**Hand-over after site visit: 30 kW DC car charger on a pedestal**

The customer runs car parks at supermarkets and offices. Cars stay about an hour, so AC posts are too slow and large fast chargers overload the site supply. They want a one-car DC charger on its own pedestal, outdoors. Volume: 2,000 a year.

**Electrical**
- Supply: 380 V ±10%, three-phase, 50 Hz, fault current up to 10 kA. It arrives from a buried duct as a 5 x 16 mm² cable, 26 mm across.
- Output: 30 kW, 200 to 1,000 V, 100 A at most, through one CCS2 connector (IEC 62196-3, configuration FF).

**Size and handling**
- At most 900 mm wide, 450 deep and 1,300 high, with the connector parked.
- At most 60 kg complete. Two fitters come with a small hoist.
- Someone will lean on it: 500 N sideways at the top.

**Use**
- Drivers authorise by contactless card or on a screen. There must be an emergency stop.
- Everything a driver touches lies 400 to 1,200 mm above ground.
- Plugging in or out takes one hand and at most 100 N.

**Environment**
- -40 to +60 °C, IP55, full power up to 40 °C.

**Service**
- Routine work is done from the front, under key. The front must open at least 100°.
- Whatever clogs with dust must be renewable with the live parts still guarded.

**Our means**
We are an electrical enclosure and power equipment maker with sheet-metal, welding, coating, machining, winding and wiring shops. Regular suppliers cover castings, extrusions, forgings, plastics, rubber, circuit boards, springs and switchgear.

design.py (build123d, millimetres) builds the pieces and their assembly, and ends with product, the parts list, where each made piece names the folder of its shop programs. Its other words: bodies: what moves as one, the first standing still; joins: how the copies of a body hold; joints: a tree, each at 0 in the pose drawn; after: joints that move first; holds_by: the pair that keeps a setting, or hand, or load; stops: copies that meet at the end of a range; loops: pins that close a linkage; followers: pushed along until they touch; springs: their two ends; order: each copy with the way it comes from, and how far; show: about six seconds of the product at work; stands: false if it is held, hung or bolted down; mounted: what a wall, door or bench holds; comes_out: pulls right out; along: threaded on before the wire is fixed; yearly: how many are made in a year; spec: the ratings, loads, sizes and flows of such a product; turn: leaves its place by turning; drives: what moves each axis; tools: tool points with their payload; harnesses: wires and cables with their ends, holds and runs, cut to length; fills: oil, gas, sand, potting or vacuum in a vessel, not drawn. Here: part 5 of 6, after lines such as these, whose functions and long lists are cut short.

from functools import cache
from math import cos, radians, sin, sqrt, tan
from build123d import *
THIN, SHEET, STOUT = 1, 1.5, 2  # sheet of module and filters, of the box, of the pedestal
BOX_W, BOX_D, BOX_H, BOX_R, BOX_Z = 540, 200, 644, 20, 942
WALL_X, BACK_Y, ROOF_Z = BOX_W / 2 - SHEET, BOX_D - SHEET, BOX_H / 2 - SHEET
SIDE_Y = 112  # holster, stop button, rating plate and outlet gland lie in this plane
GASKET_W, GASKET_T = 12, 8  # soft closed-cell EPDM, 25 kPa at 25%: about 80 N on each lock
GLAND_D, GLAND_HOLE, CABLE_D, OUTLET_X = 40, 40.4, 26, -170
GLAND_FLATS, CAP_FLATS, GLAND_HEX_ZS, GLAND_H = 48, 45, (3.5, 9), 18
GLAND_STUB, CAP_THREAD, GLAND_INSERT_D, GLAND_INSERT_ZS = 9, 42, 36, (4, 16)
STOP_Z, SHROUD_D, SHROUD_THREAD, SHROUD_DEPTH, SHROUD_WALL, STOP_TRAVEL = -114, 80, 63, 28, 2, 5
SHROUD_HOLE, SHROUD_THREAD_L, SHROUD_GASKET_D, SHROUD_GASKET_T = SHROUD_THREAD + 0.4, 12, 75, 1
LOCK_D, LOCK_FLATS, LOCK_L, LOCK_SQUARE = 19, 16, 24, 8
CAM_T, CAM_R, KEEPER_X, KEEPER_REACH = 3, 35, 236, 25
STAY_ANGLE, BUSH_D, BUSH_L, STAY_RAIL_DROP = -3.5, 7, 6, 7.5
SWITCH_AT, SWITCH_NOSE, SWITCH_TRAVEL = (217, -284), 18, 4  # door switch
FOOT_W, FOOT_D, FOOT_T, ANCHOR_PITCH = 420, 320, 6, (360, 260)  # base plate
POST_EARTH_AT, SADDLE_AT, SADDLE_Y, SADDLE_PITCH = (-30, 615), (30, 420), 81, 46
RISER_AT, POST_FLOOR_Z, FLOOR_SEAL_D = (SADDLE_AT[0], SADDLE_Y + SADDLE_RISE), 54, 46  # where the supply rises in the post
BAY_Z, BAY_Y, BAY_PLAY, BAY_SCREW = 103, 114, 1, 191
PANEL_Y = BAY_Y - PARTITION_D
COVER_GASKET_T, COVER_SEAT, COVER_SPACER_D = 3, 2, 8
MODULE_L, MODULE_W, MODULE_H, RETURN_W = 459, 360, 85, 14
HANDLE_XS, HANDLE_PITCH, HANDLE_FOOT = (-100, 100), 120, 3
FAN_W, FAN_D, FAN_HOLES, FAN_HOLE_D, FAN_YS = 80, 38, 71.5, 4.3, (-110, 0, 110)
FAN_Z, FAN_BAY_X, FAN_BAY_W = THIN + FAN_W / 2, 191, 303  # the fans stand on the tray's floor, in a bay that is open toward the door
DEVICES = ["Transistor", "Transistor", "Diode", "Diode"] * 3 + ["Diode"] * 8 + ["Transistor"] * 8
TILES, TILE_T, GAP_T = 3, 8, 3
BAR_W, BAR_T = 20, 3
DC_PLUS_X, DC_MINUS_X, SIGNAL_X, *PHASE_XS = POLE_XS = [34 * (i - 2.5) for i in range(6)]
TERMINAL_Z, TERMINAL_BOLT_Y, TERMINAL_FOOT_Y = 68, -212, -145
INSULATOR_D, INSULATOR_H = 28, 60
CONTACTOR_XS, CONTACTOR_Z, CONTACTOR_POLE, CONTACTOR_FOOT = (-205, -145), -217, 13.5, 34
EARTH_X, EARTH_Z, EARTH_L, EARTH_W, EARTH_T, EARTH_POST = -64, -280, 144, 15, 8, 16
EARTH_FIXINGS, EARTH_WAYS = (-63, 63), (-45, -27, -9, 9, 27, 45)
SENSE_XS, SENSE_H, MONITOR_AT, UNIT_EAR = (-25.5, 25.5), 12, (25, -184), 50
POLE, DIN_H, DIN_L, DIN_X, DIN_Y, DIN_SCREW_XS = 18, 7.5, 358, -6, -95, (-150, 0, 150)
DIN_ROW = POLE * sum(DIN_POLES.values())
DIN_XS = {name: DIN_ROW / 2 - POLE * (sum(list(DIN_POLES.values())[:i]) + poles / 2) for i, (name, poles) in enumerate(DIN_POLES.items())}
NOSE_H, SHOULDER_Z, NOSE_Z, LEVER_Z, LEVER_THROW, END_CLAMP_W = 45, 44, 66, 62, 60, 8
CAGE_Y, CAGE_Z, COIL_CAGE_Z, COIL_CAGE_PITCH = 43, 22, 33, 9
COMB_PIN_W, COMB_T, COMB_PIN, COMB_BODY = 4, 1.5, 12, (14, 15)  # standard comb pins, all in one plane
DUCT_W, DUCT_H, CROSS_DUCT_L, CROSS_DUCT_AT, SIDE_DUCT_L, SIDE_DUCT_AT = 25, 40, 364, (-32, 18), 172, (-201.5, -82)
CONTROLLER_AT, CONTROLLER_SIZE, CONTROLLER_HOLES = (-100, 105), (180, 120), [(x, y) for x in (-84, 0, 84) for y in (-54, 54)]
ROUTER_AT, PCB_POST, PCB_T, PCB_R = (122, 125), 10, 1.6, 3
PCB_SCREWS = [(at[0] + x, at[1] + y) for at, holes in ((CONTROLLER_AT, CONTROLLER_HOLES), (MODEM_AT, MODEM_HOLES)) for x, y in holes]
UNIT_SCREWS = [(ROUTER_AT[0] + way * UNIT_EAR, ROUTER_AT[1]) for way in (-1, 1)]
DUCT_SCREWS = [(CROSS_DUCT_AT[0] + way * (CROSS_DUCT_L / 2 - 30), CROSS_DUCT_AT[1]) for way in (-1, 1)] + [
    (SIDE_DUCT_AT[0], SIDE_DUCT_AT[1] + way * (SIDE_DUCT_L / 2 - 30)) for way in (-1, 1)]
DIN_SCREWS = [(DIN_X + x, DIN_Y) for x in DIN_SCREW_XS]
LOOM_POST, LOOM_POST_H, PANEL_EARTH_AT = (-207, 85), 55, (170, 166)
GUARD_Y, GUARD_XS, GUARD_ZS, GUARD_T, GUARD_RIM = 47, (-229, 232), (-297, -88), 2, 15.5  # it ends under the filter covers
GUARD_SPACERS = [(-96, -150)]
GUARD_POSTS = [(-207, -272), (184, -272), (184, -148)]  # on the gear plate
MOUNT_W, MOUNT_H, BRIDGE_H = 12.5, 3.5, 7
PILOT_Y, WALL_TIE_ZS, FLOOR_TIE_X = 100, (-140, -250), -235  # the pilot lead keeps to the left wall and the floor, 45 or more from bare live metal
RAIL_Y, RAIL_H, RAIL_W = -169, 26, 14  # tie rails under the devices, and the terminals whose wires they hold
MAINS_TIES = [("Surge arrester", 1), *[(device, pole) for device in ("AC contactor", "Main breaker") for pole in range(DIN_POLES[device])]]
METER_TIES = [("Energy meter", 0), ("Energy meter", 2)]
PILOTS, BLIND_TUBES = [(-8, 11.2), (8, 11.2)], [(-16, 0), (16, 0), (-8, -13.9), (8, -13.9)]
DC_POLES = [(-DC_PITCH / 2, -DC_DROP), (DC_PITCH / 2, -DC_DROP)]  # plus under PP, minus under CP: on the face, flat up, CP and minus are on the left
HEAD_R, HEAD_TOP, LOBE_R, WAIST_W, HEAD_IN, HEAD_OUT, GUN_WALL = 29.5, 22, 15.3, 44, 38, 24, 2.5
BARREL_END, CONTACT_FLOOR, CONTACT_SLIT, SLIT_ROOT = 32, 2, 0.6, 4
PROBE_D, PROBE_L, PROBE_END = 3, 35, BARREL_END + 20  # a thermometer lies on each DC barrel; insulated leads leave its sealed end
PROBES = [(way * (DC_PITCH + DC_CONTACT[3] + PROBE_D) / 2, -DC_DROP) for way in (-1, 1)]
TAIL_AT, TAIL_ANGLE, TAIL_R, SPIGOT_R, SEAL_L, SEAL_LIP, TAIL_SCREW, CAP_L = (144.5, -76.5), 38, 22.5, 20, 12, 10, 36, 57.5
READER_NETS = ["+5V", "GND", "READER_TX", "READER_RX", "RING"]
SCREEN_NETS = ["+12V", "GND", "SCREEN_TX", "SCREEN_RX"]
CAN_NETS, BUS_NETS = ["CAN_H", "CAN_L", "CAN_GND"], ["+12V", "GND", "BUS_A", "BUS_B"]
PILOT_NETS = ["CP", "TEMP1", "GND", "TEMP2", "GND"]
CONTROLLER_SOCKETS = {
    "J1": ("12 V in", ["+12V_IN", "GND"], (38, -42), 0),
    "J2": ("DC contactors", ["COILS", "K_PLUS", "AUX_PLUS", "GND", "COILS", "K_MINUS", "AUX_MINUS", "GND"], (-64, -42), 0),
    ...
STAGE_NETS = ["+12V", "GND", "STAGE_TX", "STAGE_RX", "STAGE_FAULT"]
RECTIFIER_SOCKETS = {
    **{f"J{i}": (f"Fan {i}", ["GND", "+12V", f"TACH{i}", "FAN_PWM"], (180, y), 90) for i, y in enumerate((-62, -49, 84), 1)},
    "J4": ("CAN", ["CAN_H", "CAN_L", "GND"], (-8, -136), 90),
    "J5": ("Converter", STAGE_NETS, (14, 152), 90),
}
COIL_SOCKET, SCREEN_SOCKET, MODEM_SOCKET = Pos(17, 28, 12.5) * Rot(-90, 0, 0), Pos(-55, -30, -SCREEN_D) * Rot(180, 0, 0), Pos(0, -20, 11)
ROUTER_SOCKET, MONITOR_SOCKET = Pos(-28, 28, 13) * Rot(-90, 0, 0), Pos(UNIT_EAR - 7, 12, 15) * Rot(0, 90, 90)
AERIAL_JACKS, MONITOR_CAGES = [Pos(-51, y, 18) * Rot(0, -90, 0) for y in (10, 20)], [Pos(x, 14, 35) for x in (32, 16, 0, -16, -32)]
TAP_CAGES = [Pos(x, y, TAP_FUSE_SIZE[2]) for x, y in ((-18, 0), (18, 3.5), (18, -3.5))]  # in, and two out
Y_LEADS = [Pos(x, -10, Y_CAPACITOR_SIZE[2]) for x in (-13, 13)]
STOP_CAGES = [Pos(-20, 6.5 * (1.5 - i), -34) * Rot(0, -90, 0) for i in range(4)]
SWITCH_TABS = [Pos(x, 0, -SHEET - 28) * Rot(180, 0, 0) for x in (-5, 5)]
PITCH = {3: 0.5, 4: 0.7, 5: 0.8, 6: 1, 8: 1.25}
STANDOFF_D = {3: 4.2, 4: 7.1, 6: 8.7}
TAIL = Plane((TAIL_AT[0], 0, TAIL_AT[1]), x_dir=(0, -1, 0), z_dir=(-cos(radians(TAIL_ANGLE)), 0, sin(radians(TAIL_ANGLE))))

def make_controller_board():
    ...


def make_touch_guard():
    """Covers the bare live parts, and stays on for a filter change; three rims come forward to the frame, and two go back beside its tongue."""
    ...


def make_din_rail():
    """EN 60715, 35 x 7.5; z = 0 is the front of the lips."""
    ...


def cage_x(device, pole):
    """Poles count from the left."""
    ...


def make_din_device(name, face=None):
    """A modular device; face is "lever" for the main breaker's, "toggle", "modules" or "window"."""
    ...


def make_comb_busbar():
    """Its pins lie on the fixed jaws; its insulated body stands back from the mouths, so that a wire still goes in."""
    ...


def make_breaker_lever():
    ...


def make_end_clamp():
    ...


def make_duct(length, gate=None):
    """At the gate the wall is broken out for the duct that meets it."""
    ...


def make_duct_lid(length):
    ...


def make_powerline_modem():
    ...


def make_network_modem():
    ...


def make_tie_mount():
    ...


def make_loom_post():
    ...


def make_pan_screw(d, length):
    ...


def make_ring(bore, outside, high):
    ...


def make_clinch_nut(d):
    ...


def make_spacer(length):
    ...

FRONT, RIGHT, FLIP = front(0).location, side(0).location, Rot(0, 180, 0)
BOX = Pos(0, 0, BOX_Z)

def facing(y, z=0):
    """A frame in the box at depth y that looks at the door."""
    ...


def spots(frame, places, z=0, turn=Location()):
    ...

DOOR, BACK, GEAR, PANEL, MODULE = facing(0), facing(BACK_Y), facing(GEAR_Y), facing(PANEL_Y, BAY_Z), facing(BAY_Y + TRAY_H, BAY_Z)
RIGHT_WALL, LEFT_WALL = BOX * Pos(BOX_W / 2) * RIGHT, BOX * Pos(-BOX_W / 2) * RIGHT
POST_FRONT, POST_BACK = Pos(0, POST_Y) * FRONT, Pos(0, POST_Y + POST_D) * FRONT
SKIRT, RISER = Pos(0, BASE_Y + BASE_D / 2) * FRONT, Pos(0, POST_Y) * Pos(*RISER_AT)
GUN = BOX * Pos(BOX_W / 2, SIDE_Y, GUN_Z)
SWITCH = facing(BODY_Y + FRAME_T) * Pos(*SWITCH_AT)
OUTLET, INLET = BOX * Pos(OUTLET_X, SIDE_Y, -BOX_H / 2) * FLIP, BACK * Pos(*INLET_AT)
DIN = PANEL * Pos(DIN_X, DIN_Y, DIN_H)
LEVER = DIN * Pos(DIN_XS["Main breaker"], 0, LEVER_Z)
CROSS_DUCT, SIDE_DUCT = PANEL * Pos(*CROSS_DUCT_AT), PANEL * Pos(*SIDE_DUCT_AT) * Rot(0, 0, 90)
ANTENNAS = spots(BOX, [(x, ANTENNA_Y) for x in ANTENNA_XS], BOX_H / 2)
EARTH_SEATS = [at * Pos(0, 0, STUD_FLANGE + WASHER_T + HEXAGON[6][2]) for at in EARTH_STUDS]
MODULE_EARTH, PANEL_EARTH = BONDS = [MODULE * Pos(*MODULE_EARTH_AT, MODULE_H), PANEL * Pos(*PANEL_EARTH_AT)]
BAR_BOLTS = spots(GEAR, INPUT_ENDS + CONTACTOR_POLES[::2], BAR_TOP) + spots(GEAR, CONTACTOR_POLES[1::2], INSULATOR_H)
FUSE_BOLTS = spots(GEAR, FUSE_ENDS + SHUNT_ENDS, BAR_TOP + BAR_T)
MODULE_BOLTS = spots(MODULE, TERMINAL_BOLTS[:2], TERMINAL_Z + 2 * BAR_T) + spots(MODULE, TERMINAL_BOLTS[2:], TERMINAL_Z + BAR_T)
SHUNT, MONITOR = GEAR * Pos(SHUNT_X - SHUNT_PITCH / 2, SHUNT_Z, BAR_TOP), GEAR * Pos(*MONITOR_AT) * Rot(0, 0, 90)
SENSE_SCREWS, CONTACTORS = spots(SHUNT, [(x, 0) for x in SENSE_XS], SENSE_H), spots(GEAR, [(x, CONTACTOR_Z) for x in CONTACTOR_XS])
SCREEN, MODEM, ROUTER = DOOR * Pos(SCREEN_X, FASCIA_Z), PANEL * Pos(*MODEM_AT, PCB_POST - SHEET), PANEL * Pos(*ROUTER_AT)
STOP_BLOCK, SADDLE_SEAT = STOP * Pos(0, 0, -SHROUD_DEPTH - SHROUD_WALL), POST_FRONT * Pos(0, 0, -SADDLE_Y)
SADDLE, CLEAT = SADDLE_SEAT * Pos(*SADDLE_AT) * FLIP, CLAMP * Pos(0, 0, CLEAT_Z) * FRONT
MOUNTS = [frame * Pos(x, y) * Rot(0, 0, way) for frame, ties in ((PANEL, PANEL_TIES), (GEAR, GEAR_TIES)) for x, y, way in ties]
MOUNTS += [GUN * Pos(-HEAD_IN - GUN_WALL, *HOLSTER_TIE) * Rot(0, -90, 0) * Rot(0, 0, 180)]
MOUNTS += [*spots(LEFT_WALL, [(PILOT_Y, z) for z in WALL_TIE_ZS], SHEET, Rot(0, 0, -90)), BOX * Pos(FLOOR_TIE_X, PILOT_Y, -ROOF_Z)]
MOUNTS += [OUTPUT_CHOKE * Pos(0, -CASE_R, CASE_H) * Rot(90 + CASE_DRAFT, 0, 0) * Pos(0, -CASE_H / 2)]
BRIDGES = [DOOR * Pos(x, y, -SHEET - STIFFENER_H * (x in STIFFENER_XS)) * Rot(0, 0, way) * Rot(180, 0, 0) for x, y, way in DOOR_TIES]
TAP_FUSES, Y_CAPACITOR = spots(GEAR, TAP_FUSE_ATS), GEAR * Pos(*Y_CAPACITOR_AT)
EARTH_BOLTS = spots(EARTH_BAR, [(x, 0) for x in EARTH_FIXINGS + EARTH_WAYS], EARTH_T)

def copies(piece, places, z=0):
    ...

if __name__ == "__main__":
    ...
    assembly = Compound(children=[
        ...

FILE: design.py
        DIN * make_din_rail(),  # DIN rail-1
        *copies(make_clinch_nut(5), spots(PANEL, DIN_SCREWS, -SHEET, FLIP)),  # DIN rail nut
        *copies(make_pan_screw(5, 8), spots(PANEL, DIN_SCREWS, 1)),  # DIN rail screw
        DIN * Pos(DIN_XS["Main breaker"]) * make_din_device("Main breaker", "lever"),  # Main breaker-1
        LEVER * Rot(-LEVER_THROW / 2, 0, 0) * make_breaker_lever(),  # Breaker lever-1
        DIN * Pos(DIN_XS["AC contactor"]) * make_din_device("AC contactor", "window"),  # AC contactor-1
        DIN * Pos(DIN_XS["Surge arrester"]) * make_din_device("Surge arrester", "modules"),  # Surge arrester-1
        DIN * Pos(DIN_XS["Control breaker"]) * make_din_device("Control breaker", "toggle"),  # Control breaker-1
        DIN * Pos(DIN_XS["Control supply"]) * make_din_device("Control supply"),  # Control supply-1
        DIN * Pos(DIN_XS["Energy meter"]) * make_din_device("Energy meter", "window"),  # Energy meter-1
        *copies(make_end_clamp(), spots(DIN, [(way * (DIN_ROW + END_CLAMP_W) / 2, 0) for way in (1, -1)])),  # End clamp
        DIN * make_comb_busbar(),  # Comb busbar-1
        *copies(make_tie_mount(), MOUNTS),  # Tie mount
        CROSS_DUCT * make_duct(CROSS_DUCT_L, SIDE_DUCT_AT[0] - CROSS_DUCT_AT[0]),  # Cross duct-1
        CROSS_DUCT * Pos(0, 0, DUCT_H) * make_duct_lid(CROSS_DUCT_L),  # Cross duct lid-1
        SIDE_DUCT * make_duct(SIDE_DUCT_L),  # Side duct-1
        SIDE_DUCT * Pos(0, 0, DUCT_H) * make_duct_lid(SIDE_DUCT_L),  # Side duct lid-1
        ROUTER * make_network_modem(),  # Network modem-1
        *copies(make_pan_screw(4, 8), spots(PANEL, UNIT_SCREWS + DUCT_SCREWS, 1.5)),  # Panel screw
        *copies(make_ring(3, STANDOFF_D[3], PCB_POST), spots(PANEL, PCB_SCREWS, -SHEET)),  # Panel standoff
        PANEL * Pos(*CONTROLLER_AT, PCB_POST - SHEET) * make_controller_board(),  # Controller board-1
        MODEM * make_powerline_modem(),  # Powerline modem-1
        *copies(make_pan_screw(3, 6), spots(PANEL, PCB_SCREWS, PCB_POST - SHEET + PCB_T)),  # Controller screw
        *copies(make_spacer(PANEL_Y - GUARD_Y), spots(PANEL, GUARD_SPACERS)),  # Guard spacer
        PANEL * Pos(*LOOM_POST) * Rot(0, 0, 90) * make_loom_post(),  # Loom post-1
        facing(GUARD_Y) * make_touch_guard(),  # Touch guard-1
        *copies(make_pan_screw(4, 8), spots(facing(GUARD_Y), GUARD_POSTS + [(x, BAY_Z + y) for x, y in GUARD_SPACERS], GUARD_T)),  # Guard screw
    ])


# ---- The product

UP, DOWN, AHEAD, BEHIND, TO_RIGHT, TO_LEFT = [0, 0, 1], [0, 0, -1], [0, -1, 0], [0, 1, 0], [1, 0, 0], [-1, 0, 0]
TAIL_WAY = [round(-v, 4) for v in TAIL.z_dir]
GALVANISED, MILD, STAINLESS, COPPER = "galvanised steel DX51D", "mild steel S235", "stainless steel 304", "copper ETP"
SPRING_STEEL = "stainless spring steel 301"
GREY, WHITE, BLACK, ZINC, TIN = "#525254 paint", "#e7e7e7 paint", "#2d2d2d plastic", "zinc steel", "tin"


def point(frame, x=0, y=0, z=0):
    return [round(v, 2) for v in (frame * Pos(x, y, z)).position]


def each(name, last, first=1):
    return [f"{name}-{i}" for i in range(first, last + 1)]


def one(*names):
    return [f"{name}-1" for name in names]


def made(material, finish, *names, **more):
    return {name: {"folder": name.lower().replace(" ", "_"), "material": material, "finish": finish, **more} for name in names}


def standard(size, *names):
    return {name: {"bought": size} for name in names}


def bought(what, finish, grams, *names, material="steel", threads=(), **more):
    return {name: {"bought": what, "finish": finish, "material": material, "grams": grams, **({"threads": list(threads)} if threads else {}), **more}
            for name in names}


def thread(male, d, start, end, at=(0, 0), pitch=None):
    return {"male": male, "d": d, "pitch": pitch or PITCH[d], "from": [*at, start], "to": [*at, end]}


def joined(how, names, hosts):
    """Joins the copies to their hosts, an equal share to each."""
    return [[name, hosts[i * len(hosts) // len(names)], how] for i, name in enumerate(names)]


def put(names, way=None, travel=60, **more):
    return {"put": [names] if isinstance(names, str) else names, **({"from": way, "travel": travel} if way else {}), **more}


def inside(names, *moves):
    """Brought in through the door's opening; the moves lead from its place to the opening."""
    return put(names, path=[*moves, [0, -BOX_D - 50, 0]])


def gland(i):
    return [f"{name}-{i}" for name in ("Cable gland", "Gland insert", "Gland cap")]


def group(name, *steps):
    return {"group": name, "steps": list(steps)}


def lug(bolt, d, seat, out, **more):
    return {"on": bolt, "by": f"ring M{d}", "at": point(seat), "out": out, "row": [round(v, 3) for v in seat.z_axis.direction], **more}


def terminal(on, by, mouth, depth=0, **more):
    """A wire end in a socket or cage of a bought unit."""
    out, row = ([round(v, 3) for v in axis.direction] for axis in (mouth.z_axis, mouth.x_axis))
    return {"on": on, "by": by, "at": point(mouth, z=-depth), "out": out, "row": row, **more}


def ferrule(on, at, out):
    return {"on": on, "by": "ferrule", "at": at, "out": out}


def cage(device, pole, way):
    """A terminal of a modular device, or the middle of several: way is 1 on top and -1 below."""
    at = point(DIN, cage_x(device, pole), way * (CAGE_Y - 10), CAGE_Z)
    return ferrule(f"{device}-1", at, [0, 0, way]) | {"row": TO_RIGHT, "pitch": cage_x(device, 1) - cage_x(device, 0)}


def controller(ref):
    return {"board": "Controller board-1", "ref": ref, "keyed": "by length"}


def tie(mount, d, piece="Tie mount"):
    """A cable tie round a bundle of this diameter."""
    seat, high = (MOUNTS[mount - 1], MOUNT_H) if piece == "Tie mount" else (BRIDGES[mount - 1], BRIDGE_H)
    return {"tie": f"{piece}-{mount}", "at": point(seat, z=high + d / 2), "along": [round(v, 3) for v in seat.x_axis.direction]}


def past(*places):
    """Points that a wire is led past, from the middle of the partition."""
    return [point(PANEL, *place) for place in places]


def fork(place, along):
    return {"at": point(PANEL, *place), "along": along}


def dressed(*via, duct=None):
    return {"via": list(via), "dressed": True, **({"in": f"{duct} duct-1"} if duct else {})}


def single(name, net, size, amps, after, start, length, *rest):
    """A harness of one wire: its start, its length, the points that it is led past, and its end."""
    *points, end = rest
    return {"name": name, "after": after, "ends": {"a": start, "b": end}, "runs": [["a", length, *points, "b"]], "wires": [[net, "a.1", "b.1", size, amps]]}


def railed(name, net, size, amps, pole, d, *rest, holds=(), **more):
    """A wire of diameter d from under a modular device, tied to the rail there; then its further length, points and end."""
    *onward, end = rest
    hold = {"tie": TIE_RAILS[pole in METER_TIES], "at": point(PANEL, DIN_X + cage_x(*pole), RAIL_Y, RAIL_H + d / 2), "along": DOWN}
    return {"name": name, "after": "Filter screw-4", "ends": {"a": cage(*pole, -1), "b": end}, "holds": dict(holds, rail=hold),
            "runs": [{"via": ["a", 36, "rail", *onward, "b"], **more}], "wires": [[net, "a.1", "b.1", size, amps]]}


def loom(start, end, nets, amps=0.02, first=1, size="AWG22"):
    """Wires pin for pin, from the first pin named at the start; supplies and coils carry the current given, signals 20 mA."""
    colours = iter(("white", "yellow", "orange", "violet", "grey"))
    return [[net, f"{start}.{first + i}", f"{end}.{i + 1}", f"{size} {'red' if net[0] == '+' else 'black' if 'GND' in net else next(colours)}",
             amps if net.startswith(("+", "GND", "COILS", "K_")) else 0.02] for i, net in enumerate(nets)]


DEVICE_NAMES = [f"{kind}-{DEVICES[:i + 1].count(kind)}" for i, kind in enumerate(DEVICES)]
BOARDS = one("Rectifier board", "Converter board")
DOOR_WELDED = each("Door stiffener", 2) + each("Hinge knuckle", 2) + each("Keeper", 2) + each("Door boss", 8) + each("Tie bridge", 4, 2) + [
    "Earth stud-2", "Stay rail-1"]
PANEL_MOUNTS, GEAR_MOUNTS, TIE_RAILS = each("Tie mount", 7), each("Tie mount", 13, 8), one("Mains tie rail", "Meter tie rail")
HOLSTER_MOUNT, *BODY_MOUNTS, CHOKE_MOUNT = each("Tie mount", 18, 14)
TANK_STACKS = [[f"Resonant core-{2 * i + 1}", f"Gap spacer-{(TILES + 1) * i + 1}",
                *[name for j in range(1, TILES + 1) for name in (f"Core tile-{TILES * i + j}", f"Gap spacer-{(TILES + 1) * i + j + 1}")],
                f"Resonant core-{2 * i + 2}"] for i in (0, 1)]
EARTH_STACK = ("Earth washer", "Earth nut", "Lug washer", "Lug nut")
LOCK, STOP_UNIT = f"quarter-turn key lock {LOCK_D} x {LOCK_L} with detents, IP65", "emergency stop 22 mm, mushroom 30, latching, twist release, IP65"
SWITCH_UNIT, FAN = "plunger door switch 250 V 5 A with return spring", "fan motor 80 x 80 x 38, 12 V 26 W, 9000 rpm, ball bearings, IP68"
GLAND = "cable gland M40 x 1.5 for 19 to 28, with EPDM insert, IP68"
BREAKER = "earth-leakage circuit breaker 4P C63 400 V 63 A 30 mA 10 kA with rail clip"

# Supplies: 380 V 49 A up the post to the input bars, main breaker, comb, AC contactor and module; 200 to 1000 V 100 A from the module
# through output choke, fuse, shunt and DC contactors to the charging cable; 220 V 1 A from the comb through the control breaker to the control supply;
# 12 V 2 A from there to controller, screen, reader, modems, meter and monitor, and through stop contacts and door switch
# to the three contactor coils. Fans and module controls take 12 V 7.6 A from the auxiliary supply, which the link's 650 to 830 V feed.

CABLE_LOOP = [(-215, 490), (-260, 350), (-200, 260), (-40, 295), (180, 350), (375, 350), (500, 410), (510, 540)]

PILOT_PLUG, CAN_PLUG = point(LEFT_WALL, PILOT_Y, sum(WALL_TIE_ZS) / 2, 10), point(PANEL, -95, -170, 8)  # inline plugs
SIGNAL_CORES = list(zip(PILOT_NETS, ("white", "yellow", "brown", "blue", "grey"), ("cp.1", "probe 1.1", "probe 1.2", "probe 2.1", "probe 2.2")))
THREADED = {"after": "@connector", "fitted_in_place": True}  # short lugs, DIN 46234, are crimped once the cable is through its gland
CHARGING_CABLE = {
    "name": "Charging cable",
    "after": "Earth contact-1",
    "ends": {
        "plus": lug("Bar bolt-11", 8, BAR_BOLTS[10], [0.7, 0, -0.7], **THREADED),
        "minus": lug("Bar bolt-12", 8, BAR_BOLTS[11], [-0.4, 0, -0.9], **THREADED),
        "earth": lug("Earth bolt-3", 6, EARTH_BOLTS[2], [-0.6, 0, 0.8], **THREADED),
        "pilot": {"by": "Micro-Fit 5", "at": PILOT_PLUG, "out": DOWN, "row": BEHIND, "mates": "Gear loom.pilot", **THREADED},
        # The contacts' barrels are crimped straight onto their cores, with no ferrule
        "cp": ferrule("Pilot contact-2", point(GUN, BARREL_END, *PILOTS[1]), TO_RIGHT),
        **{f"probe {i}": terminal(f"Temperature sensor-{i}", "lead", GUN * RIGHT * Pos(*at, PROBE_END) * Rot(0, 0, 90), pitch=1.7, after="Head screw-3")
           for i, at in enumerate(PROBES, 1)},
        "box": {"by": "strip", "at": point(OUTLET, z=-35), "along": UP, "pitch": 0.1},
        "tail": {"by": "strip", "body": "connector", "at": point(GUN * TAIL.location, z=54), "along": [-v for v in TAIL_WAY], "pitch": 0.1},
        **{end: ferrule(contact, point(GUN, BARREL_END, at[0], at[1] + 1.5), TO_RIGHT)
           for end, contact, at in (("dcp", "DC contact-1", DC_POLES[0]), ("dcm", "DC contact-2", DC_POLES[1]), ("pe", "Earth contact-1", (0, 0)))},
    },
    "holds": {"cleat": {"by": "Cable cleat-1", "at": point(CLEAT), "along": DOWN, "after": "@connector"},
              "gland": {"by": "Gland insert-1", "at": point(OUTLET, z=10.5), "along": DOWN, "after": "@connector"},
              "floor": tie(17, 6) | {"after": "@connector"}, "wall": tie(16, 6) | {"after": "@connector"},
              "seal": {"by": "Cable seal-1", "at": point(GUN * TAIL.location, z=GUN_WALL + SEAL_L / 2), "along": [-v for v in TAIL_WAY],
                       "after": "Cable seal-1"}},  # the shells' ribs just behind the seal take the pull
    "runs": [["box", 13.5, "cleat", 32, "gland", 1320, *[[x, SIDE_Y, z] for x, z in CABLE_LOOP], "seal", 45.5, "tail"],
             ["box", 59, "plus"], ["box", 53, "minus"], ["box", 100, "earth"],
             {"via": ["box", 105, point(BOX, -188, 103, -270), point(BOX, -204, PILOT_Y, -295), "floor", 80, "wall", 49, "pilot"], "cover": "sleeve"},
             ["tail", 71, "dcp"], ["tail", 71, "dcm"], ["tail", 84, "pe"], ["tail", 95, "cp"], ["tail", 60, "probe 1"], ["tail", 60, "probe 2"]],
    "cables": [{"kind": "2x35+16+5x0.5 flex charging cable 1000 V with XLPE cores and PUR jacket", "d": CABLE_D, "from": "box", "to": "tail",
                "cores": [["DC+", "1", "1", "red", 100], ["DC-", "2", "2", "black", 100], ["PE", "3", "3", "green-yellow 16 mm2"],
                          *[[net, str(i), str(i), f"{colour} 0.5 mm2", 0.02] for i, (net, colour, _) in enumerate(SIGNAL_CORES, 4)]]}],
    "wires": [[net, f"{strip}.{pin}", f"{end}.1", *wire]
              for strip, ends in (("box", ("plus", "minus", "earth")), ("tail", ("dcp", "dcm", "pe")))
              for pin, (end, (net, *wire)) in enumerate(zip(ends, [("DC+", "35 mm2 red flex XLPE", 100), ("DC-", "35 mm2 black flex XLPE", 100),
                                                                   ("PE", "16 mm2 green-yellow flex XLPE")]), 1)]
    + [[net, f"{strip}.{i + 3}", end, f"0.5 mm2 {colour} flex", 0.02]
       for i, (net, colour, far) in enumerate(SIGNAL_CORES, 1) for strip, end in (("box", f"pilot.{i}"), ("tail", far))],
}

CORES_AC = [("L1", "brown", 49), ("L2", "black", 49), ("L3", "grey", 49), ("N", "blue", 1), ("PE", "green-yellow", 0)]
SEAL_Z = POST_FLOOR_Z + GASKET_T / 2
SUPPLY_CABLE = {
    "name": "Supply cable",
    "after": "Throat nut-2",
    "ends": {
        "ground": {"by": "open", "at": point(RISER, z=FOOT_T), "out": UP},
        "box": {"by": "strip", "at": point(INLET, z=23), "along": AHEAD},
        **{net: lug(f"Bar bolt-{2 * i + 1}", 8, BAR_BOLTS[2 * i], DOWN, fitted_in_place=True) for i, (net, _, _) in enumerate(CORES_AC[:4])},
        "PE": lug("Earth bolt-8", 6, EARTH_BOLTS[7], [0.7, 0, 0.7], fitted_in_place=True),
    },
    "holds": {"gland": {"by": "Gland insert-2", "at": point(INLET, z=10), "along": AHEAD},
              "seal": {"by": "Floor seal-1", "at": point(RISER, z=SEAL_Z), "along": UP},
              "saddle": {"by": "Saddle clamp-1", "at": point(RISER, z=SADDLE_AT[1]), "along": UP, "after": "Saddle clamp-1"}},
    "runs": [["ground", SEAL_Z - FOOT_T, "seal", SADDLE_AT[1] - SEAL_Z, "saddle", 339, "gland", 13, "box"],
             *[["box", length, net] for (net, _, _), length in zip(CORES_AC, (83, 115, 145, 176, 190))]],
    "cables": [{"kind": "5x16 flex cable 1000 V", "d": CABLE_D, "from": "ground", "to": "box",
                "cores": [[net, str(i), str(i), colour, amps] for i, (net, colour, amps) in enumerate(CORES_AC, 1)]}],
    "wires": [[net, f"box.{i}", f"{net}.1", f"16 mm2 {colour} flex", amps] for i, (net, colour, amps) in enumerate(CORES_AC, 1)],
}

MAINS_D = 7.3
MAINS_WIRES = [
    *[railed(f"Feed {net}", net, f"16 mm2 {colour} flex", amps, ("Main breaker", i), MAINS_D, length,
             lug(f"Bar bolt-{2 * i + 2}", 8, BAR_BOLTS[2 * i + 1], UP))
      for i, ((net, colour, amps), length) in enumerate(zip(CORES_AC, (135, 130, 130, 130)))],
    single("Neutral link", "N protected", "10 mm2 blue flex", 1, "Controller screw-10", cage("Main breaker", 3, 1), 97, "tie", 147,
           ferrule("Surge arrester-1", point(DIN, cage_x("Surge arrester", 0), CAGE_Y - 10, CAGE_Z + COMB_T / 2), UP)) | {"holds": {"tie": tie(7, 6.1)}},
    single("Control L2", "L2 control", "1.5 mm2 black flex", 1, "Controller screw-10", cage("Control breaker", 0, -1), 48, cage("Control supply", 2, -1)),
    single("Control N", "N protected", "1.5 mm2 blue flex", 1, "Controller screw-10", cage("Surge arrester", 0, -1), 92, cage("Control supply", 1, -1)),
    *[railed(f"Module {net}", f"{net} switched", f"16 mm2 {colour} flex", amps, ("AC contactor", i), MAINS_D, length,
             point(MODULE, PHASE_XS[i] + 4, TERMINAL_BOLT_Y - 34, 98), lug(f"Terminal bolt-{i + 3}", 6, MODULE_BOLTS[i + 2], DOWN))
      for i, ((net, colour, amps), length) in enumerate(zip(CORES_AC, (131, 129, 129)))],
]

EARTH_WIRES = [
    single("Body earth", "PE", "16 mm2 green-yellow flex", 0, "Filter screw-4",
           lug("Earth bolt-5", 6, EARTH_BOLTS[4], [0.6, 0, -0.8]), 110, point(BOX, -62, 125, 18 - ROOF_Z), lug("Lug nut-4", 6, EARTH_SEATS[3], [0.87, 0.5, 0])),
    single("Module earth", "PE", "10 mm2 green-yellow flex", 0, "Module screw-4", lug("Bonding screw-1", 5, MODULE_EARTH, TO_RIGHT), 142,
           *past((-135, -217, -30), (-122, -245, -60)), "tie", 108, *past((-72, -315, -76)),
           lug("Earth bolt-4", 6, EARTH_BOLTS[3], UP)) | {"holds": {"tie": tie(11, 6.1)}},
    railed("Arrester earth", "PE", "16 mm2 green-yellow flex", 0, MAINS_TIES[0], MAINS_D, 275,
           *past((10, -300, 16), (-12, -338, -25)), lug("Earth bolt-6", 6, EARTH_BOLTS[5], [0.4, 0, 0.9])),
    single("Post earth", "PE", "6 mm2 green-yellow flex", 0, "Lug nut-5", lug("Lug nut-5", 6, EARTH_SEATS[4], [-0.85, 0, -0.5]), 135,
           point(POST_FRONT, 32, 688), point(POST_FRONT, 8, 675, -25), lug("Lug nut-3", 6, EARTH_SEATS[2], [0.4, 0, 0.9], after="Throat nut-2")),
    single("Partition earth", "PE", "10 mm2 green-yellow flex", 0, "Filter screw-4", lug("Bonding screw-2", 5, PANEL_EARTH, TO_LEFT), 125,
           *past((130, 188, 28)), lug("Lug nut-6", 6, EARTH_SEATS[5], TO_LEFT)),
    single("Door earth", "PE", "4 mm2 green-yellow flex", 0, "Guard screw-4",
           lug("Lug nut-1", 6, EARTH_SEATS[0], DOWN), 210, point(BOX, -236, 45, 195), lug("Lug nut-2", 6, EARTH_SEATS[1], UP)),
]

# No plug stands in the potting: the boards' wires are soldered in, and each fan parts at an inline plug between the fans' frames.
# The loop in each tail lets the fan wall come forward until the plugs are in reach.
FAN_PLUGS = [(220, y, 47) for y in (-62, -49, 55)]


def fan_wires(i, fan_y, plug, lead, tail):
    _, nets, (x, y), _ = RECTIFIER_SOCKETS[f"J{i}"]
    way, inline = 1 if plug[1] > fan_y else -1, {"by": "Micro-Fit 4", "at": point(MODULE, *plug), "row": UP, "keyed": "by length"}
    root = point(MODULE, MODULE_L / 2 - FAN_D + 5, fan_y + way * FAN_W / 2, FAN_Z + 30)
    loop = [point(MODULE, *at) for at in ((x - 3, y, 48), (x + 6, (y + plug[1]) / 2, 64), (197, plug[1], 45), (208, plug[1], 22))]
    return [{"name": f"Fan lead {i}", "after": "Fan wall screw-2",
             "ends": {"fan": {"on": f"Fan frame-{i}", "by": "lead", "at": root, "out": [0, 0, way], "row": AHEAD},
                      "plug": inline | {"out": AHEAD, "mates": f"Fan tail {i}.plug"}},
             "runs": [["fan", lead, "plug"]], "wires": loom("plug", "fan", nets, 2.2)},
            {"name": f"Fan tail {i}", "after": "Terminal screw-5",
             "ends": {"board": {"board": BOARDS[0], "ref": f"J{i}"}, "plug": inline | {"out": BEHIND, "mates": f"Fan lead {i}.plug"}},
             "runs": [{"via": ["board", tail, *loop, "plug"], "cover": "sleeve"}], "wires": loom("board", "plug", nets, 2.2)}]


MODULE_WIRES = [
    *[harness for i, fan in enumerate(zip(FAN_YS, FAN_PLUGS, (38, 38, 38), (135, 135, 145)), 1) for harness in fan_wires(i, *fan)],
    {"name": "Stage link", "after": "Board screw-14", "ends": {"a": {"board": BOARDS[0], "ref": "J5"}, "b": {"board": BOARDS[1], "ref": "J5"}},
     "runs": [["a", 85, "b"]], "wires": loom("a", "b", STAGE_NETS, 1)},
    {"name": "CAN tail", "after": "Terminal screw-5",
     "ends": {"board": {"board": BOARDS[0], "ref": "J4"},
              "plug": {"by": "Micro-Fit 3", "at": CAN_PLUG, "out": TO_RIGHT, "row": UP, "mates": "Gear loom.can", "fitted_in_place": True,
                       "after": "Filter screw-4"}},
     "holds": {"seal": {"by": "glue", "on": "Terminal block-1", "at": point(MODULE, SIGNAL_X, 1.5 - MODULE_W / 2, TERMINAL_Z + BAR_T / 2), "along": DOWN},
               "tie": tie(2, 3.2) | {"after": "Filter screw-4"}},
     "runs": [{"via": ["board", 85, "seal", 112, *past((SIGNAL_X, -212, -10), (-22, -185, 8)), "tie", 42, "plug"], "cover": "twisted"}],
     "wires": loom("board", "plug", [*CAN_NETS[:2], "GND>CAN_GND"])},
]

# The wires that tap the DC bars are short-circuit-proof and run apart from the controls. Each plus tap has a 1 A fuse; all other leads of meter
# and monitor lie on minus, and the output floats, so it clears any short in them. The monitor's second channel reads the car's side of the
# contactors with its sign: they close only on less than 60 V there.
(TAP_IN, TAP_MONITOR, TAP_METER), (CAR_TAP_IN, CAR_TAP_OUT, _) = (
    [terminal(f"Tap fuse-{i}", "ferrule", fuse * at, 8) for at in TAP_CAGES] for i, fuse in enumerate(TAP_FUSES, 1))
MONITOR_PLUS, MONITOR_MINUS, MONITOR_CAR_PLUS, MONITOR_CAR_MINUS, MONITOR_EARTH = (
    terminal("Insulation monitor-1", "ferrule", MONITOR * at, 8) for at in MONITOR_CAGES)
Y_PLUS, Y_MINUS = (terminal("Y capacitor-1", "lead", Y_CAPACITOR * at) for at in Y_LEADS)
TAP, TAP_D, SLEEVED_TAP_D = "1 mm2 {} silicone 1800 V", 3.1, 4


def tap(name, net, colour, *way, mount=None):
    """A sense wire on the gear plate; one that is tied to a mount on its way is sleeved."""
    harness = single(name, net, TAP.format(colour), 0.02, "Sense screw-2", *way)
    return harness | ({"holds": {"tie": tie(mount, SLEEVED_TAP_D)}, "runs": [{"via": harness["runs"][0], "cover": "sleeve"}]} if mount else {})


SENSE_WIRES = [
    tap("Plus tap", "DC+", "red", TAP_IN, 75, lug("Fuse bolt-1", 8, FUSE_BOLTS[0], DOWN)),
    tap("Monitor plus", "DC+ fused", "red", MONITOR_PLUS, 61, TAP_MONITOR),
    tap("Monitor minus", "DC-", "black", MONITOR_MINUS, 65, lug("Fuse bolt-3", 8, FUSE_BOLTS[2], TO_RIGHT)),
    tap("Monitor earth", "PE", "green-yellow", MONITOR_EARTH, 85, lug("Earth bolt-7", 6, EARTH_BOLTS[6], [0.5, 0, 0.85])),
    tap("Car plus tap", "DC+", "red", lug("Bar bolt-11", 8, BAR_BOLTS[10], TO_RIGHT), 130, point(GEAR, -165, -252, 38), "tie", 57, CAR_TAP_IN, mount=12),
    tap("Monitor car plus", "Car DC+ fused", "red", MONITOR_CAR_PLUS, 85, CAR_TAP_OUT),
    tap("Monitor car minus", "DC-", "black", lug("Bar bolt-12", 8, BAR_BOLTS[11], TO_RIGHT), 120, "tie", 95, MONITOR_CAR_MINUS, mount=13),
    tap("Y capacitor plus", "DC+", "red", Y_PLUS, 60, lug("Fuse bolt-1", 8, FUSE_BOLTS[0], [0.7, 0, -0.7])),
    tap("Y capacitor minus", "DC-", "black", Y_MINUS, 60, lug("Fuse bolt-3", 8, FUSE_BOLTS[2], [-0.5, 0, 0.85])),
    railed("Meter plus", "DC+ fused", TAP.format("red"), 0.01, METER_TIES[0], TAP_D, 145, "tie", 125, point(GEAR, -34, -174, 68), TAP_METER,
           holds={"tie": tie(18, SLEEVED_TAP_D)}, cover="sleeve"),
    railed("Meter minus", "DC-", TAP.format("black"), 0.01, METER_TIES[1], TAP_D, 148, *past((-146, -250, 20)), lug("Bar bolt-10", 8, BAR_BOLTS[9], UP),
           cover="sleeve"),
    {"name": "Shunt lead", "after": "Filter screw-4",
     "ends": {"meter": cage("Energy meter", 4.5, -1), **{end: lug(f"Sense screw-{i}", 4, seat, [way, 0, 0.8])
                                                         for i, (end, seat, way) in enumerate(zip("ab", SENSE_SCREWS, (0.6, -0.6)), 1)}},
     "holds": {"fork": fork((-58, -265, 5), DOWN)},
     "runs": [{"via": ["meter", 150, "fork"], "cover": "twisted"}, ["fork", 41, "a"], ["fork", 41, "b"]],
     "wires": [["SHUNT+", "meter.1", "a.1", TAP.format("white"), 0.01], ["SHUNT-", "meter.2", "b.1", TAP.format("blue"), 0.01]]},
]

LEADS = [
    {"name": "Supply lead", "after": "Controller screw-10", "ends": {"a": controller("J1"), "b": cage("Control supply", 1.5, 1)},
     "runs": [dressed("a", 130, *past((-62, 50, 36), (-62, 30, 27), (-62, 5, 27)), "b")], "wires": loom("a", "b", CONTROLLER_SOCKETS["J1"][1], 4.5, size="AWG18")},
    {"name": "Meter lead", "after": "Controller screw-10", "ends": {"a": controller("J4"), "b": cage("Energy meter", 2.5, 1)},
     "runs": [dressed("a", 130, *past((-122, 52, 32), (-122, 30, 29), (-122, 5, 29)), "b")], "wires": loom("a", "b", BUS_NETS, 0.1)},
    {"name": "Powerline lead", "after": "Controller screw-10", "ends": {"a": controller("J8"), "b": terminal("Powerline modem-1", "JST XH 6", MODEM * MODEM_SOCKET)},
     "runs": [["a", 75, "b"]], "wires": loom("a", "b", CONTROLLER_SOCKETS["J8"][1], 0.2)},
    {"name": "Network lead", "after": "Controller screw-10", "ends": {"a": controller("J9"), "b": terminal("Network modem-1", "JST XH 4", ROUTER * ROUTER_SOCKET)},
     "holds": {"left": tie(5, 3.7), "right": tie(6, 3.7)}, "runs": [["a", 60, "left", 52, "right", 55, "b"]], "wires": loom("a", "b", CONTROLLER_SOCKETS["J9"][1], 0.4)},
    *[{"name": f"Antenna lead {i}", "after": "Antenna nut-2",
       "ends": {"a": terminal(f"Antenna-{i}", "lead", antenna * FLIP, -14), "b": terminal("Network modem-1", "SMA", ROUTER * jack, keyed="by length")},
       "runs": [["a", length, "b"]], "cables": [{"kind": "RG174 coax", "d": 2.8, "from": "a", "to": "b"}]}
      for i, (antenna, jack, length) in enumerate(zip(ANTENNAS, AERIAL_JACKS, (138, 78)), 1)],
]

DUCT_X, DUCT_Y = SIDE_DUCT_AT[0], CROSS_DUCT_AT[1]
GEAR_PLUGS = {ref: CONTROLLER_AT[0] + CONTROLLER_SOCKETS[ref][2][0] for ref in ("J6", "J5", "J3", "J2")}
COIL_NETS, STOP_NETS = CONTROLLER_SOCKETS["J2"][1], CONTROLLER_SOCKETS["J7"][1]
GEAR_LOOM = {
    "name": "Gear loom",
    "after": "Filter screw-4",
    "ends": {**{ref: controller(ref) for ref in GEAR_PLUGS},
             **{end: terminal(f"DC contactor-{i}", "JST XH 4", at * COIL_SOCKET, keyed="by length") for i, (end, at) in enumerate(zip(("plus", "minus"), CONTACTORS), 1)},
             "monitor": terminal("Insulation monitor-1", "JST XH 6", MONITOR * MONITOR_SOCKET),
             "pilot": {"by": "Micro-Fit 5", "at": PILOT_PLUG, "out": UP, "row": BEHIND, "mates": "Charging cable.pilot", "after": "@connector"},
             "can": {"by": "Micro-Fit 3", "at": CAN_PLUG, "out": TO_LEFT, "row": UP, "mates": "CAN tail.plug"}},
    "holds": {**{f"at {ref}": fork((GEAR_PLUGS[ref] - 10, DUCT_Y, 13), TO_LEFT) for ref in ("J5", "J3", "J2")},
              "foot": fork((DUCT_X, -172, 14), DOWN), "can tie": tie(1, 3.2), "gear": tie(8, 5.3), "split": fork((-203, -222, -60), BEHIND),
              "first": tie(9, 4.6), "second": tie(10, 4.6), "wall": tie(15, 5)},
    "runs": [*[dressed(ref, length, *past((x, 52, 30), (x, 31, 22), (x - 3, 21, 16)), f"at {'J5' if ref == 'J6' else ref}")
               for (ref, x), length in zip(GEAR_PLUGS.items(), (77, 59, 59, 59))],
             dressed("at J5", 40, "at J3", 22, "at J2", duct="Cross"),
             dressed("at J2", 212, *past((DUCT_X + 4, DUCT_Y - 3, 14), (DUCT_X, -10, 14), (DUCT_X, -150, 14)), "foot", duct="Side"),
             {"via": ["foot", 105, *past((-218, -200, 10)), "wall", 49, "pilot"], "cover": "sleeve"},
             {"via": ["foot", 58, *past((-189, -188, 8)), "can tie", 61, "can"], "cover": "twisted"},
             {"via": ["foot", 106, *past((-203, -212, -5)), "split"], "cover": "braid"}, ["split", 40, "gear"], ["gear", 43, "plus"],
             ["gear", 108, *past((-175, -279, -80), (-145, -270, -76)), "minus"], ["split", 83, "first", 116, "second", 35, "monitor"]],
    "wires": loom("J2", "plus", COIL_NETS[:4], 0.2) + loom("J2", "minus", COIL_NETS[4:], 0.2, 5) + loom("J3", "can", CAN_NETS)
    + loom("J5", "pilot", PILOT_NETS) + loom("J6", "monitor", CONTROLLER_SOCKETS["J6"][1], 0.2),
}

STOP_LOOM = {
    "name": "Stop loom",
    "after": "Switch nut-1",
    "ends": {"J7": controller("J7"),
             "coil": terminal("AC contactor-1", "ferrule", DIN * Pos(DIN_XS["AC contactor"], CAGE_Y, COIL_CAGE_Z) * Rot(-90, 0, 0), 8, pitch=COIL_CAGE_PITCH),
             **{end: terminal(on, by, frame * ways[0], depth, pins={str(i): point(frame * at, z=-depth) for i, at in enumerate(ways, 1)})
                for end, on, by, frame, ways, depth in (("stop", "Stop contacts-1", "ferrule", STOP_BLOCK, STOP_CAGES, 8),
                                                        ("door", "Door switch-1", "spade 4.8", SWITCH, SWITCH_TABS, 0))}},
    "holds": {"fork": fork((48, DUCT_Y, 20), TO_RIGHT), "upper": tie(3, 3.7), "lower": tie(4, 3.7), "foot": fork((178, -192, 30), DOWN),
              "holster": tie(14, 3.7)},
    "runs": [dressed("J7", 134, *past((-41, 52, 30), (-42, 31, 24), (-32, DUCT_Y, 20)), "fork", duct="Cross"), dressed("fork", 80, *past((58, 5, 26)), "coil"),
             dressed("fork", 170, *past((152, DUCT_Y, 14), (172, -5, 8)), "upper", duct="Cross"), ["upper", 103, *past((176, DIN_Y, 5)), "lower", 65, "foot"],
             ["foot", 50, "stop"], {"via": ["foot", 145, *past((200, -245, 26)), "holster", 90, "door"], "cover": "sleeve"}],
    "wires": [["+12V", "J7.1", "stop.1", "AWG22 red", 0.8], ["STOP_CHAIN", "stop.2", "door.1", "AWG22 orange", 0.8], ["COILS", "door.2", "J7.2", "AWG22 white", 0.8],
              ["STOP", "J7.3", "stop.3", "AWG22 violet", 0.02], ["GND", "J7.4", "stop.4", "AWG22 black", 0.02], *loom("J7", "coil", STOP_NETS[4:], 0.4, 5)],
}

DOOR_LOOM = {
    "name": "Door loom",
    "after": "Door screw-8",
    "ends": {"J10": controller("J10") | {"after": "Hinge clip-2"}, "reader": {"board": "Reader board-1", "ref": "J1"},
             "screen": terminal("Screen-1", "JST XH 4", SCREEN * SCREEN_SOCKET)},
    "holds": {"post": {"tie": "Loom post-1", "at": point(PANEL, *LOOM_POST, LOOM_POST_H + MOUNT_H + 3.2), "along": DOWN, "after": "Hinge clip-2"},
              **{hold: tie(i, d, "Tie bridge") for i, (hold, d) in enumerate((("edge", 6.5), ("turn", 5.6), ("fork", 5.6), ("last", 3.7)), 1)}},
    "runs": [["J10", 75, "post"], {"via": ["post", 275, *past((-130, 5, 66)), "edge"], "cover": "braid"}, ["edge", 80, "turn", 70, "fork"], ["fork", 115, "reader"],
             ["fork", 82, "last", 80, "screen"]],
    "wires": loom("J10", "reader", READER_NETS, 0.3, size="AWG22 flex") + loom("J10", "screen", SCREEN_NETS, 0.3, 6, "AWG22 flex"),
}

product = {
    "name": "30 kW DC vehicle charger on a pedestal",
    "yearly": 2000,
    "pieces": {
        **made(GALVANISED, GREY, "Body wrap", "Body back", "Rain lip", "Upper module rail", "Lower module rail", "Switch bracket", "Base cover", "Post cover",
               "Cable throat", "Throat flange"),
        **made(MILD, GREY, "Base plate", "Post", "Post cap", "Post floor", "Gusset", "Cover tab", "Hanger rail", "Hanger lug", "Saddle rail", "Stay bracket"),
        **made("structural steel S355", GREY, "Front frame", "Hinge leaf", "Lock plate"),
        **made("steel DC01", WHITE, "Door", "Door stiffener", "Keeper", "Stay rail"),
        **made(MILD, WHITE, "Hinge knuckle"),
        **made(STAINLESS, "stainless steel", "Hinge pin", "Keeper pin", "Door stay", "Lock cam", "Catch spring"),
        **made(GALVANISED, ZINC, "Filter frame", "Filter cover", "Fan cover", "Partition", "Gear plate", "Module tray", "Module cover", "Fan wall",
               "Clamp bracket", "Mains tie rail", "Meter tie rail"),
        **made("foam", "black rubber", "Door gasket", "Holster gasket", "Shroud gasket", "Fascia tape", "Filter pad", "Air baffle",
               "Cover gasket", "Fan cover gasket", "Throat gasket", "Floor seal", "Screen gasket"),  # closed-cell EPDM; the tape is acrylic, the pads open-cell PU
        **made("PC-ABS V0", "black plastic", "Vent louvre"),
        **made("aluminium 5052-H32", "aluminium", "Rating plate"),
        **made("acrylic", "#050505 plastic", "Fascia", "Reader cover"),
        **made("PC", "#1be51b plastic", "Light ring"),  # opal, and green only while its diodes are lit
        **made("PC V0", "clear", "Touch guard", "Input cover"),
        **made("ASA", "#f2c200 plastic", "Stop shroud", threads=[thread(True, SHROUD_THREAD, 0, -SHROUD_THREAD_L, pitch=1.5)]),
        **made("PA6-GF30 V0", BLACK, "Connector head", "Contact retainer", "Holster"),
        **made("PC-ABS V0", BLACK, "Near shell", "Far shell", "Tail cap"),
        **made("acetal (POM)", "#1e1e1e plastic", "Holster catch"),
        **made("rubber EPDM", "black rubber", "Cable seal", "Duct sill"),
        **made("copper CuCr1Zr", "silver", "DC contact", "Earth contact"),
        **made("phosphor bronze", "silver", "Pilot contact"),
        **made(COPPER, TIN, "Input bar", "Plus bar", "Minus bar", "Fuse bar", "Shunt bar", "Module terminal", "Link bar"),
        **made(COPPER, TIN, "Earth bar", threads=[thread(False, 6, EARTH_T, 0, (x, 0)) for x in EARTH_WAYS]),
        **made("FR4", "green plastic", "Rectifier board", "Converter board", "Controller board", "Reader board"),
        **made("PC V0", "black plastic", "Module liner"),
        **made("aramid paper", "#e6dcc0 plastic", "Choke base", "Mains choke base", "Gap spacer", "Rectifier guide", "Converter guide"),
        **made("cast epoxy", "black plastic", "Device seal"),
        **made("insulation winding", "#d9a521 plastic", "Winding barrier", "Winding wrap", "Resonant former", "Resonant tape"),
        **made("aluminium 6063-T6", "aluminium", "Heat sink"),
        **made("PBT-GF30 V0", "black plastic", "Terminal block", "Bobbin", "Output choke case"),
        **made("nanocrystalline iron ribbon", "steel", "Output choke core"),
        **made("ceramic ferrite MnZn", "ceramic ferrite", "Ferrite half", "Mains choke core", "Resonant core", "Core tile"),
        **made("copper winding", "copper", "Choke winding", "Mains choke winding", "Primary winding", "Secondary winding", "Resonant winding"),

        # Antennas, glands, locks and stop switch are sold with a seal under the flange, which isn't drawn
        **bought("touch screen 5.7 inch, 12 V 3 W, serial", "#b4cdf0 plastic", 230, "Screen", material="glass"),
        **bought("disc antenna 42 x 6, 4G and Wi-Fi, M12, IP67", "#222222 plastic", 25, "Antenna", material="ASA", threads=[thread(True, 12, 0, -14, pitch=1)]),
        **bought("panel nut M12 x 1, 17 across", "nickel", 4, "Antenna nut", material="brass", threads=[thread(False, 12, 0, 4, pitch=1)]),
        **bought("panel nut M12 x 1, 15 across", "nickel", 2, "Switch nut", material="brass", threads=[thread(False, 12, 0, 3, pitch=1)]),
        **bought(GLAND, "nickel", 150, "Cable gland", material="brass",
                 threads=[thread(True, GLAND_D, 0, -GLAND_STUB, pitch=1.5), thread(True, CAP_THREAD, GLAND_HEX_ZS[1], GLAND_INSERT_ZS[1] - 1, pitch=1.5)]),
        **bought(GLAND, "nickel", 40, "Gland cap", material="brass", threads=[thread(False, CAP_THREAD, GLAND_HEX_ZS[1], GLAND_INSERT_ZS[1], pitch=1.5)]),
        **bought(GLAND, "black rubber", 7, "Gland insert", material="rubber EPDM"),
        **bought("gland nut M40 x 1.5", "nickel", 24, "Gland nut", material="brass", threads=[thread(False, GLAND_D, 0, 5, pitch=1.5)]),
        **bought("ring nut M63 x 1.5", "black plastic", 6, "Shroud nut", material="PA6", threads=[thread(False, SHROUD_THREAD, 0, 6, pitch=1.5)]),
        **bought(STOP_UNIT, "black plastic", 15, "Stop switch", material="PA6", threads=[thread(True, 22, 0, -16, pitch=1)]),
        **bought(STOP_UNIT, "#c81e1e plastic", 15, "Stop button", material="PA6"),
        **bought("contact block 2 NC 250 V 6 A on a ring nut M22", "grey plastic", 30, "Stop contacts", material="PA6", threads=[thread(False, 22, 0, -15, pitch=1)]),
        **bought(SWITCH_UNIT, "black plastic", 18, "Door switch", material="PA6", threads=[thread(True, 12, -SHEET, SWITCH_NOSE, pitch=1)]),
        **bought(SWITCH_UNIT, "white plastic", 1, "Switch plunger", material="PA6"),
        **bought(LOCK, "chrome", 26, "Lock barrel", material="zinc", threads=[thread(True, LOCK_D, 0, 0.2 - LOCK_L, pitch=1)]),
        **bought(LOCK, "chrome", 24, "Lock plug", material="zinc", threads=[thread(False, 5, 0.2 - LOCK_L - CAM_T, 12 - LOCK_L - CAM_T)]),
        **bought("panel nut M19 x 1", ZINC, 4, "Lock nut", threads=[thread(False, LOCK_D, 0, 4, pitch=1)]),
        **bought(FAN, "black plastic", 140, "Fan frame", material="PBT-GF30"),
        **bought(FAN, "black plastic", 60, "Fan rotor", material="PBT-GF30"),
        **bought("SiC MOSFET 1200 V 100 A TO-247, loses 35 W", "black plastic", 6, "Transistor", material="epoxy"),
        **bought("SiC diode 1200 V 60 A TO-247, loses 30 W", "black plastic", 6, "Diode", material="epoxy"),
        **bought("alumina insulating pad 80 x 33 x 1 without holes, with thermal paste", "white plastic", 10, "Ceramic pad", material="ceramic"),
        **bought("screw-on spring clip for TO-247, 50 N", "stainless steel", 2.5, "Device clip", material=SPRING_STEEL, flexible=True),
        **bought("low-loss Fe-Si powder ring core 57 x 26 x 30, permeability 60 (70% left at 8 kA/m), epoxy coated", "black plastic", 410, "Choke core",
                 material="Fe-Si powder"),
        **bought("DC-link film capacitor 90 uF 500 V 22 A, 42 x 30 x 55, four pins", "#1c2c5a plastic", 85, "Link capacitor", material="PBT-GF30"),
        **bought("snap-in capacitor 470 uF 550 V 35 x 60", "#1c2c5a plastic", 85, "Output capacitor", material="aluminium"),
        **bought("power supply 800 V DC to 12 V 10 A, quarter brick with a 2 to 1 input range", "black plastic", 70, "Auxiliary supply", material="epoxy"),
        **bought("standoff insulator 28 x 60 M8, 1500 V", "#a52a22 plastic", 75, "Insulator", material="BMC",
                 threads=[thread(False, 8, 0, 18), thread(False, 8, INSULATOR_H, INSULATOR_H - 18)]),
        **bought("sealed DC contactor 1000 V 150 A, coil 12 V 2 W, auxiliary contact", "black plastic", 400, "DC contactor", material="PA6-GF30",
                 threads=[thread(False, 8, INSULATOR_H, INSULATOR_H - 16, (0, way * CONTACTOR_POLE)) for way in (1, -1)]),
        **bought("bolted fuse aR 200 A 1000 V DC", "white plastic", 230, "Fuse", material="ceramic"),  # good for 120 A, cycled daily at 60 C
        **bought("suppression capacitor 2 x 330 nF Y2 1000 V DC in an earthed metal case, with two leads", TIN, 55, "Y capacitor"),
        **bought("enclosed fuse holder with twin outlet, and fuse 6.3 x 32, 1 A 1000 V DC 30 kA", "grey plastic", 16, "Tap fuse", material="PA6"),
        **bought("shunt 150 A 75 mV class 0.2", "brass", 75, "Shunt", material="brass", threads=[thread(False, 4, SENSE_H, SENSE_H - 8, (x, 0)) for x in SENSE_XS]),
        **bought("conical spring washer DIN 6796 8", ZINC, 3, "Bar washer"),
        **bought("conical spring washer DIN 6796 6", ZINC, 1.4, "Terminal washer", "Lug washer"),
        **bought("conical spring washer DIN 6796 5", ZINC, 0.7, "Foot washer", "Bonding washer"),
        **bought(f"flat strap handle {HANDLE_PITCH}, steel core, with end caps, 300 N", "black plastic", 25, "Module handle"),
        **bought(f"flanged sintered bronze bush 5 x {BUSH_D} x {BUSH_L}", "bronze", 1.3, "Stay bush", material="bronze"),
        **bought("disc spring DIN 2093 A 14 x 7.2 x 0.8, 1.1 high", "stainless steel", 0.7, "Stay spring", material=SPRING_STEEL, flexible=True),
        **bought("two-hole saddle clamp 26", ZINC, 20, "Saddle clamp"),
        **bought("one-piece cable cleat for 24 to 27, two screws", "black plastic", 28, "Cable cleat", material="PA6-GF30"),
        **bought(f"round spacer 4.3 x {COVER_SPACER_D} x {COVER_SEAT}", "nickel", 0.6, "Cover spacer", material="brass"),
        **bought("self-adhesive cable tie mount 12.5", "white plastic", 0.4, "Tie mount", material="PA6"),
        **bought(f"temperature sensor Pt1000 sealed in a ceramic sleeve {PROBE_D} x {PROBE_L}, insulated leads, 4 kV", "white plastic", 0.9, "Temperature sensor",
                 material="ceramic"),
        **bought("resistor 1.5 kohm 0.5 W", "#7fb2d8 plastic", 0.1, "Coding resistor", material="ceramic"),
        **bought(BREAKER, "#dcdcd6 plastic", 520, "Main breaker", material="PA6"),
        **bought(BREAKER, "#1e50b4 plastic", 10, "Breaker lever", material="PA6"),
        **bought("modular contactor 3P 400 V 63 A, coil 12 V 5 W, auxiliary contact, with rail clip", "#dcdcd6 plastic", 360, "AC contactor", material="PA6"),
        **bought("surge arrester type 2, 3P+N 385 V 40 kA, two N terminals, with rail clip", "#d8862a plastic", 400, "Surge arrester", material="PA6"),
        **bought("circuit breaker 1P C6 230 V 6 A with rail clip", "#dcdcd6 plastic", 110, "Control breaker", material="PA6"),
        **bought("power supply 230 V to 12 V 4.5 A with rail clip", "#55585c plastic", 190, "Control supply", material="PC"),
        **bought("DC energy meter 1000 V, 75 mV, RS-485, with rail clip", "#dcdcd6 plastic", 220, "Energy meter", material="PC"),
        **bought("insulated comb busbar 3P 500 V 80 A, 11 ways at 18, with end caps", "#c8c8c4 plastic", 105, "Comb busbar", material="PC-ABS V0"),
        **bought("end clamp for DIN rail, screwed clip", "grey plastic", 9, "End clamp", material="PA6"),
        **bought(f"DIN rail EN 60715 35 x 7.5 x {DIN_L}", ZINC, 125, "DIN rail"),
        **bought(f"slotted wiring duct 25 x 40 x {CROSS_DUCT_L}", "grey plastic", 60, "Cross duct", material="PVC"),
        **bought(f"slotted wiring duct 25 x 40 x {SIDE_DUCT_L}", "grey plastic", 28, "Side duct", material="PVC"),
        **bought(f"clip-on duct lid 25 x {CROSS_DUCT_L}", "grey plastic", 20, "Cross duct lid", material="PVC"),
        **bought(f"clip-on duct lid 25 x {SIDE_DUCT_L}", "grey plastic", 10, "Side duct lid", material="PVC"),
        **bought("powerline modem ISO 15118, 12 V 2 W", "#1c4f8c plastic", 30, "Powerline modem", material="FR4"),
        **bought("4G, Wi-Fi and Ethernet modem, 12 V 4 W", "black paint", 180, "Network modem"),
        **bought("insulation monitor 1000 V DC with a second voltage input, RS-485, 12 V 2 W", "#dcdcd6 plastic", 170, "Insulation monitor", material="PC"),
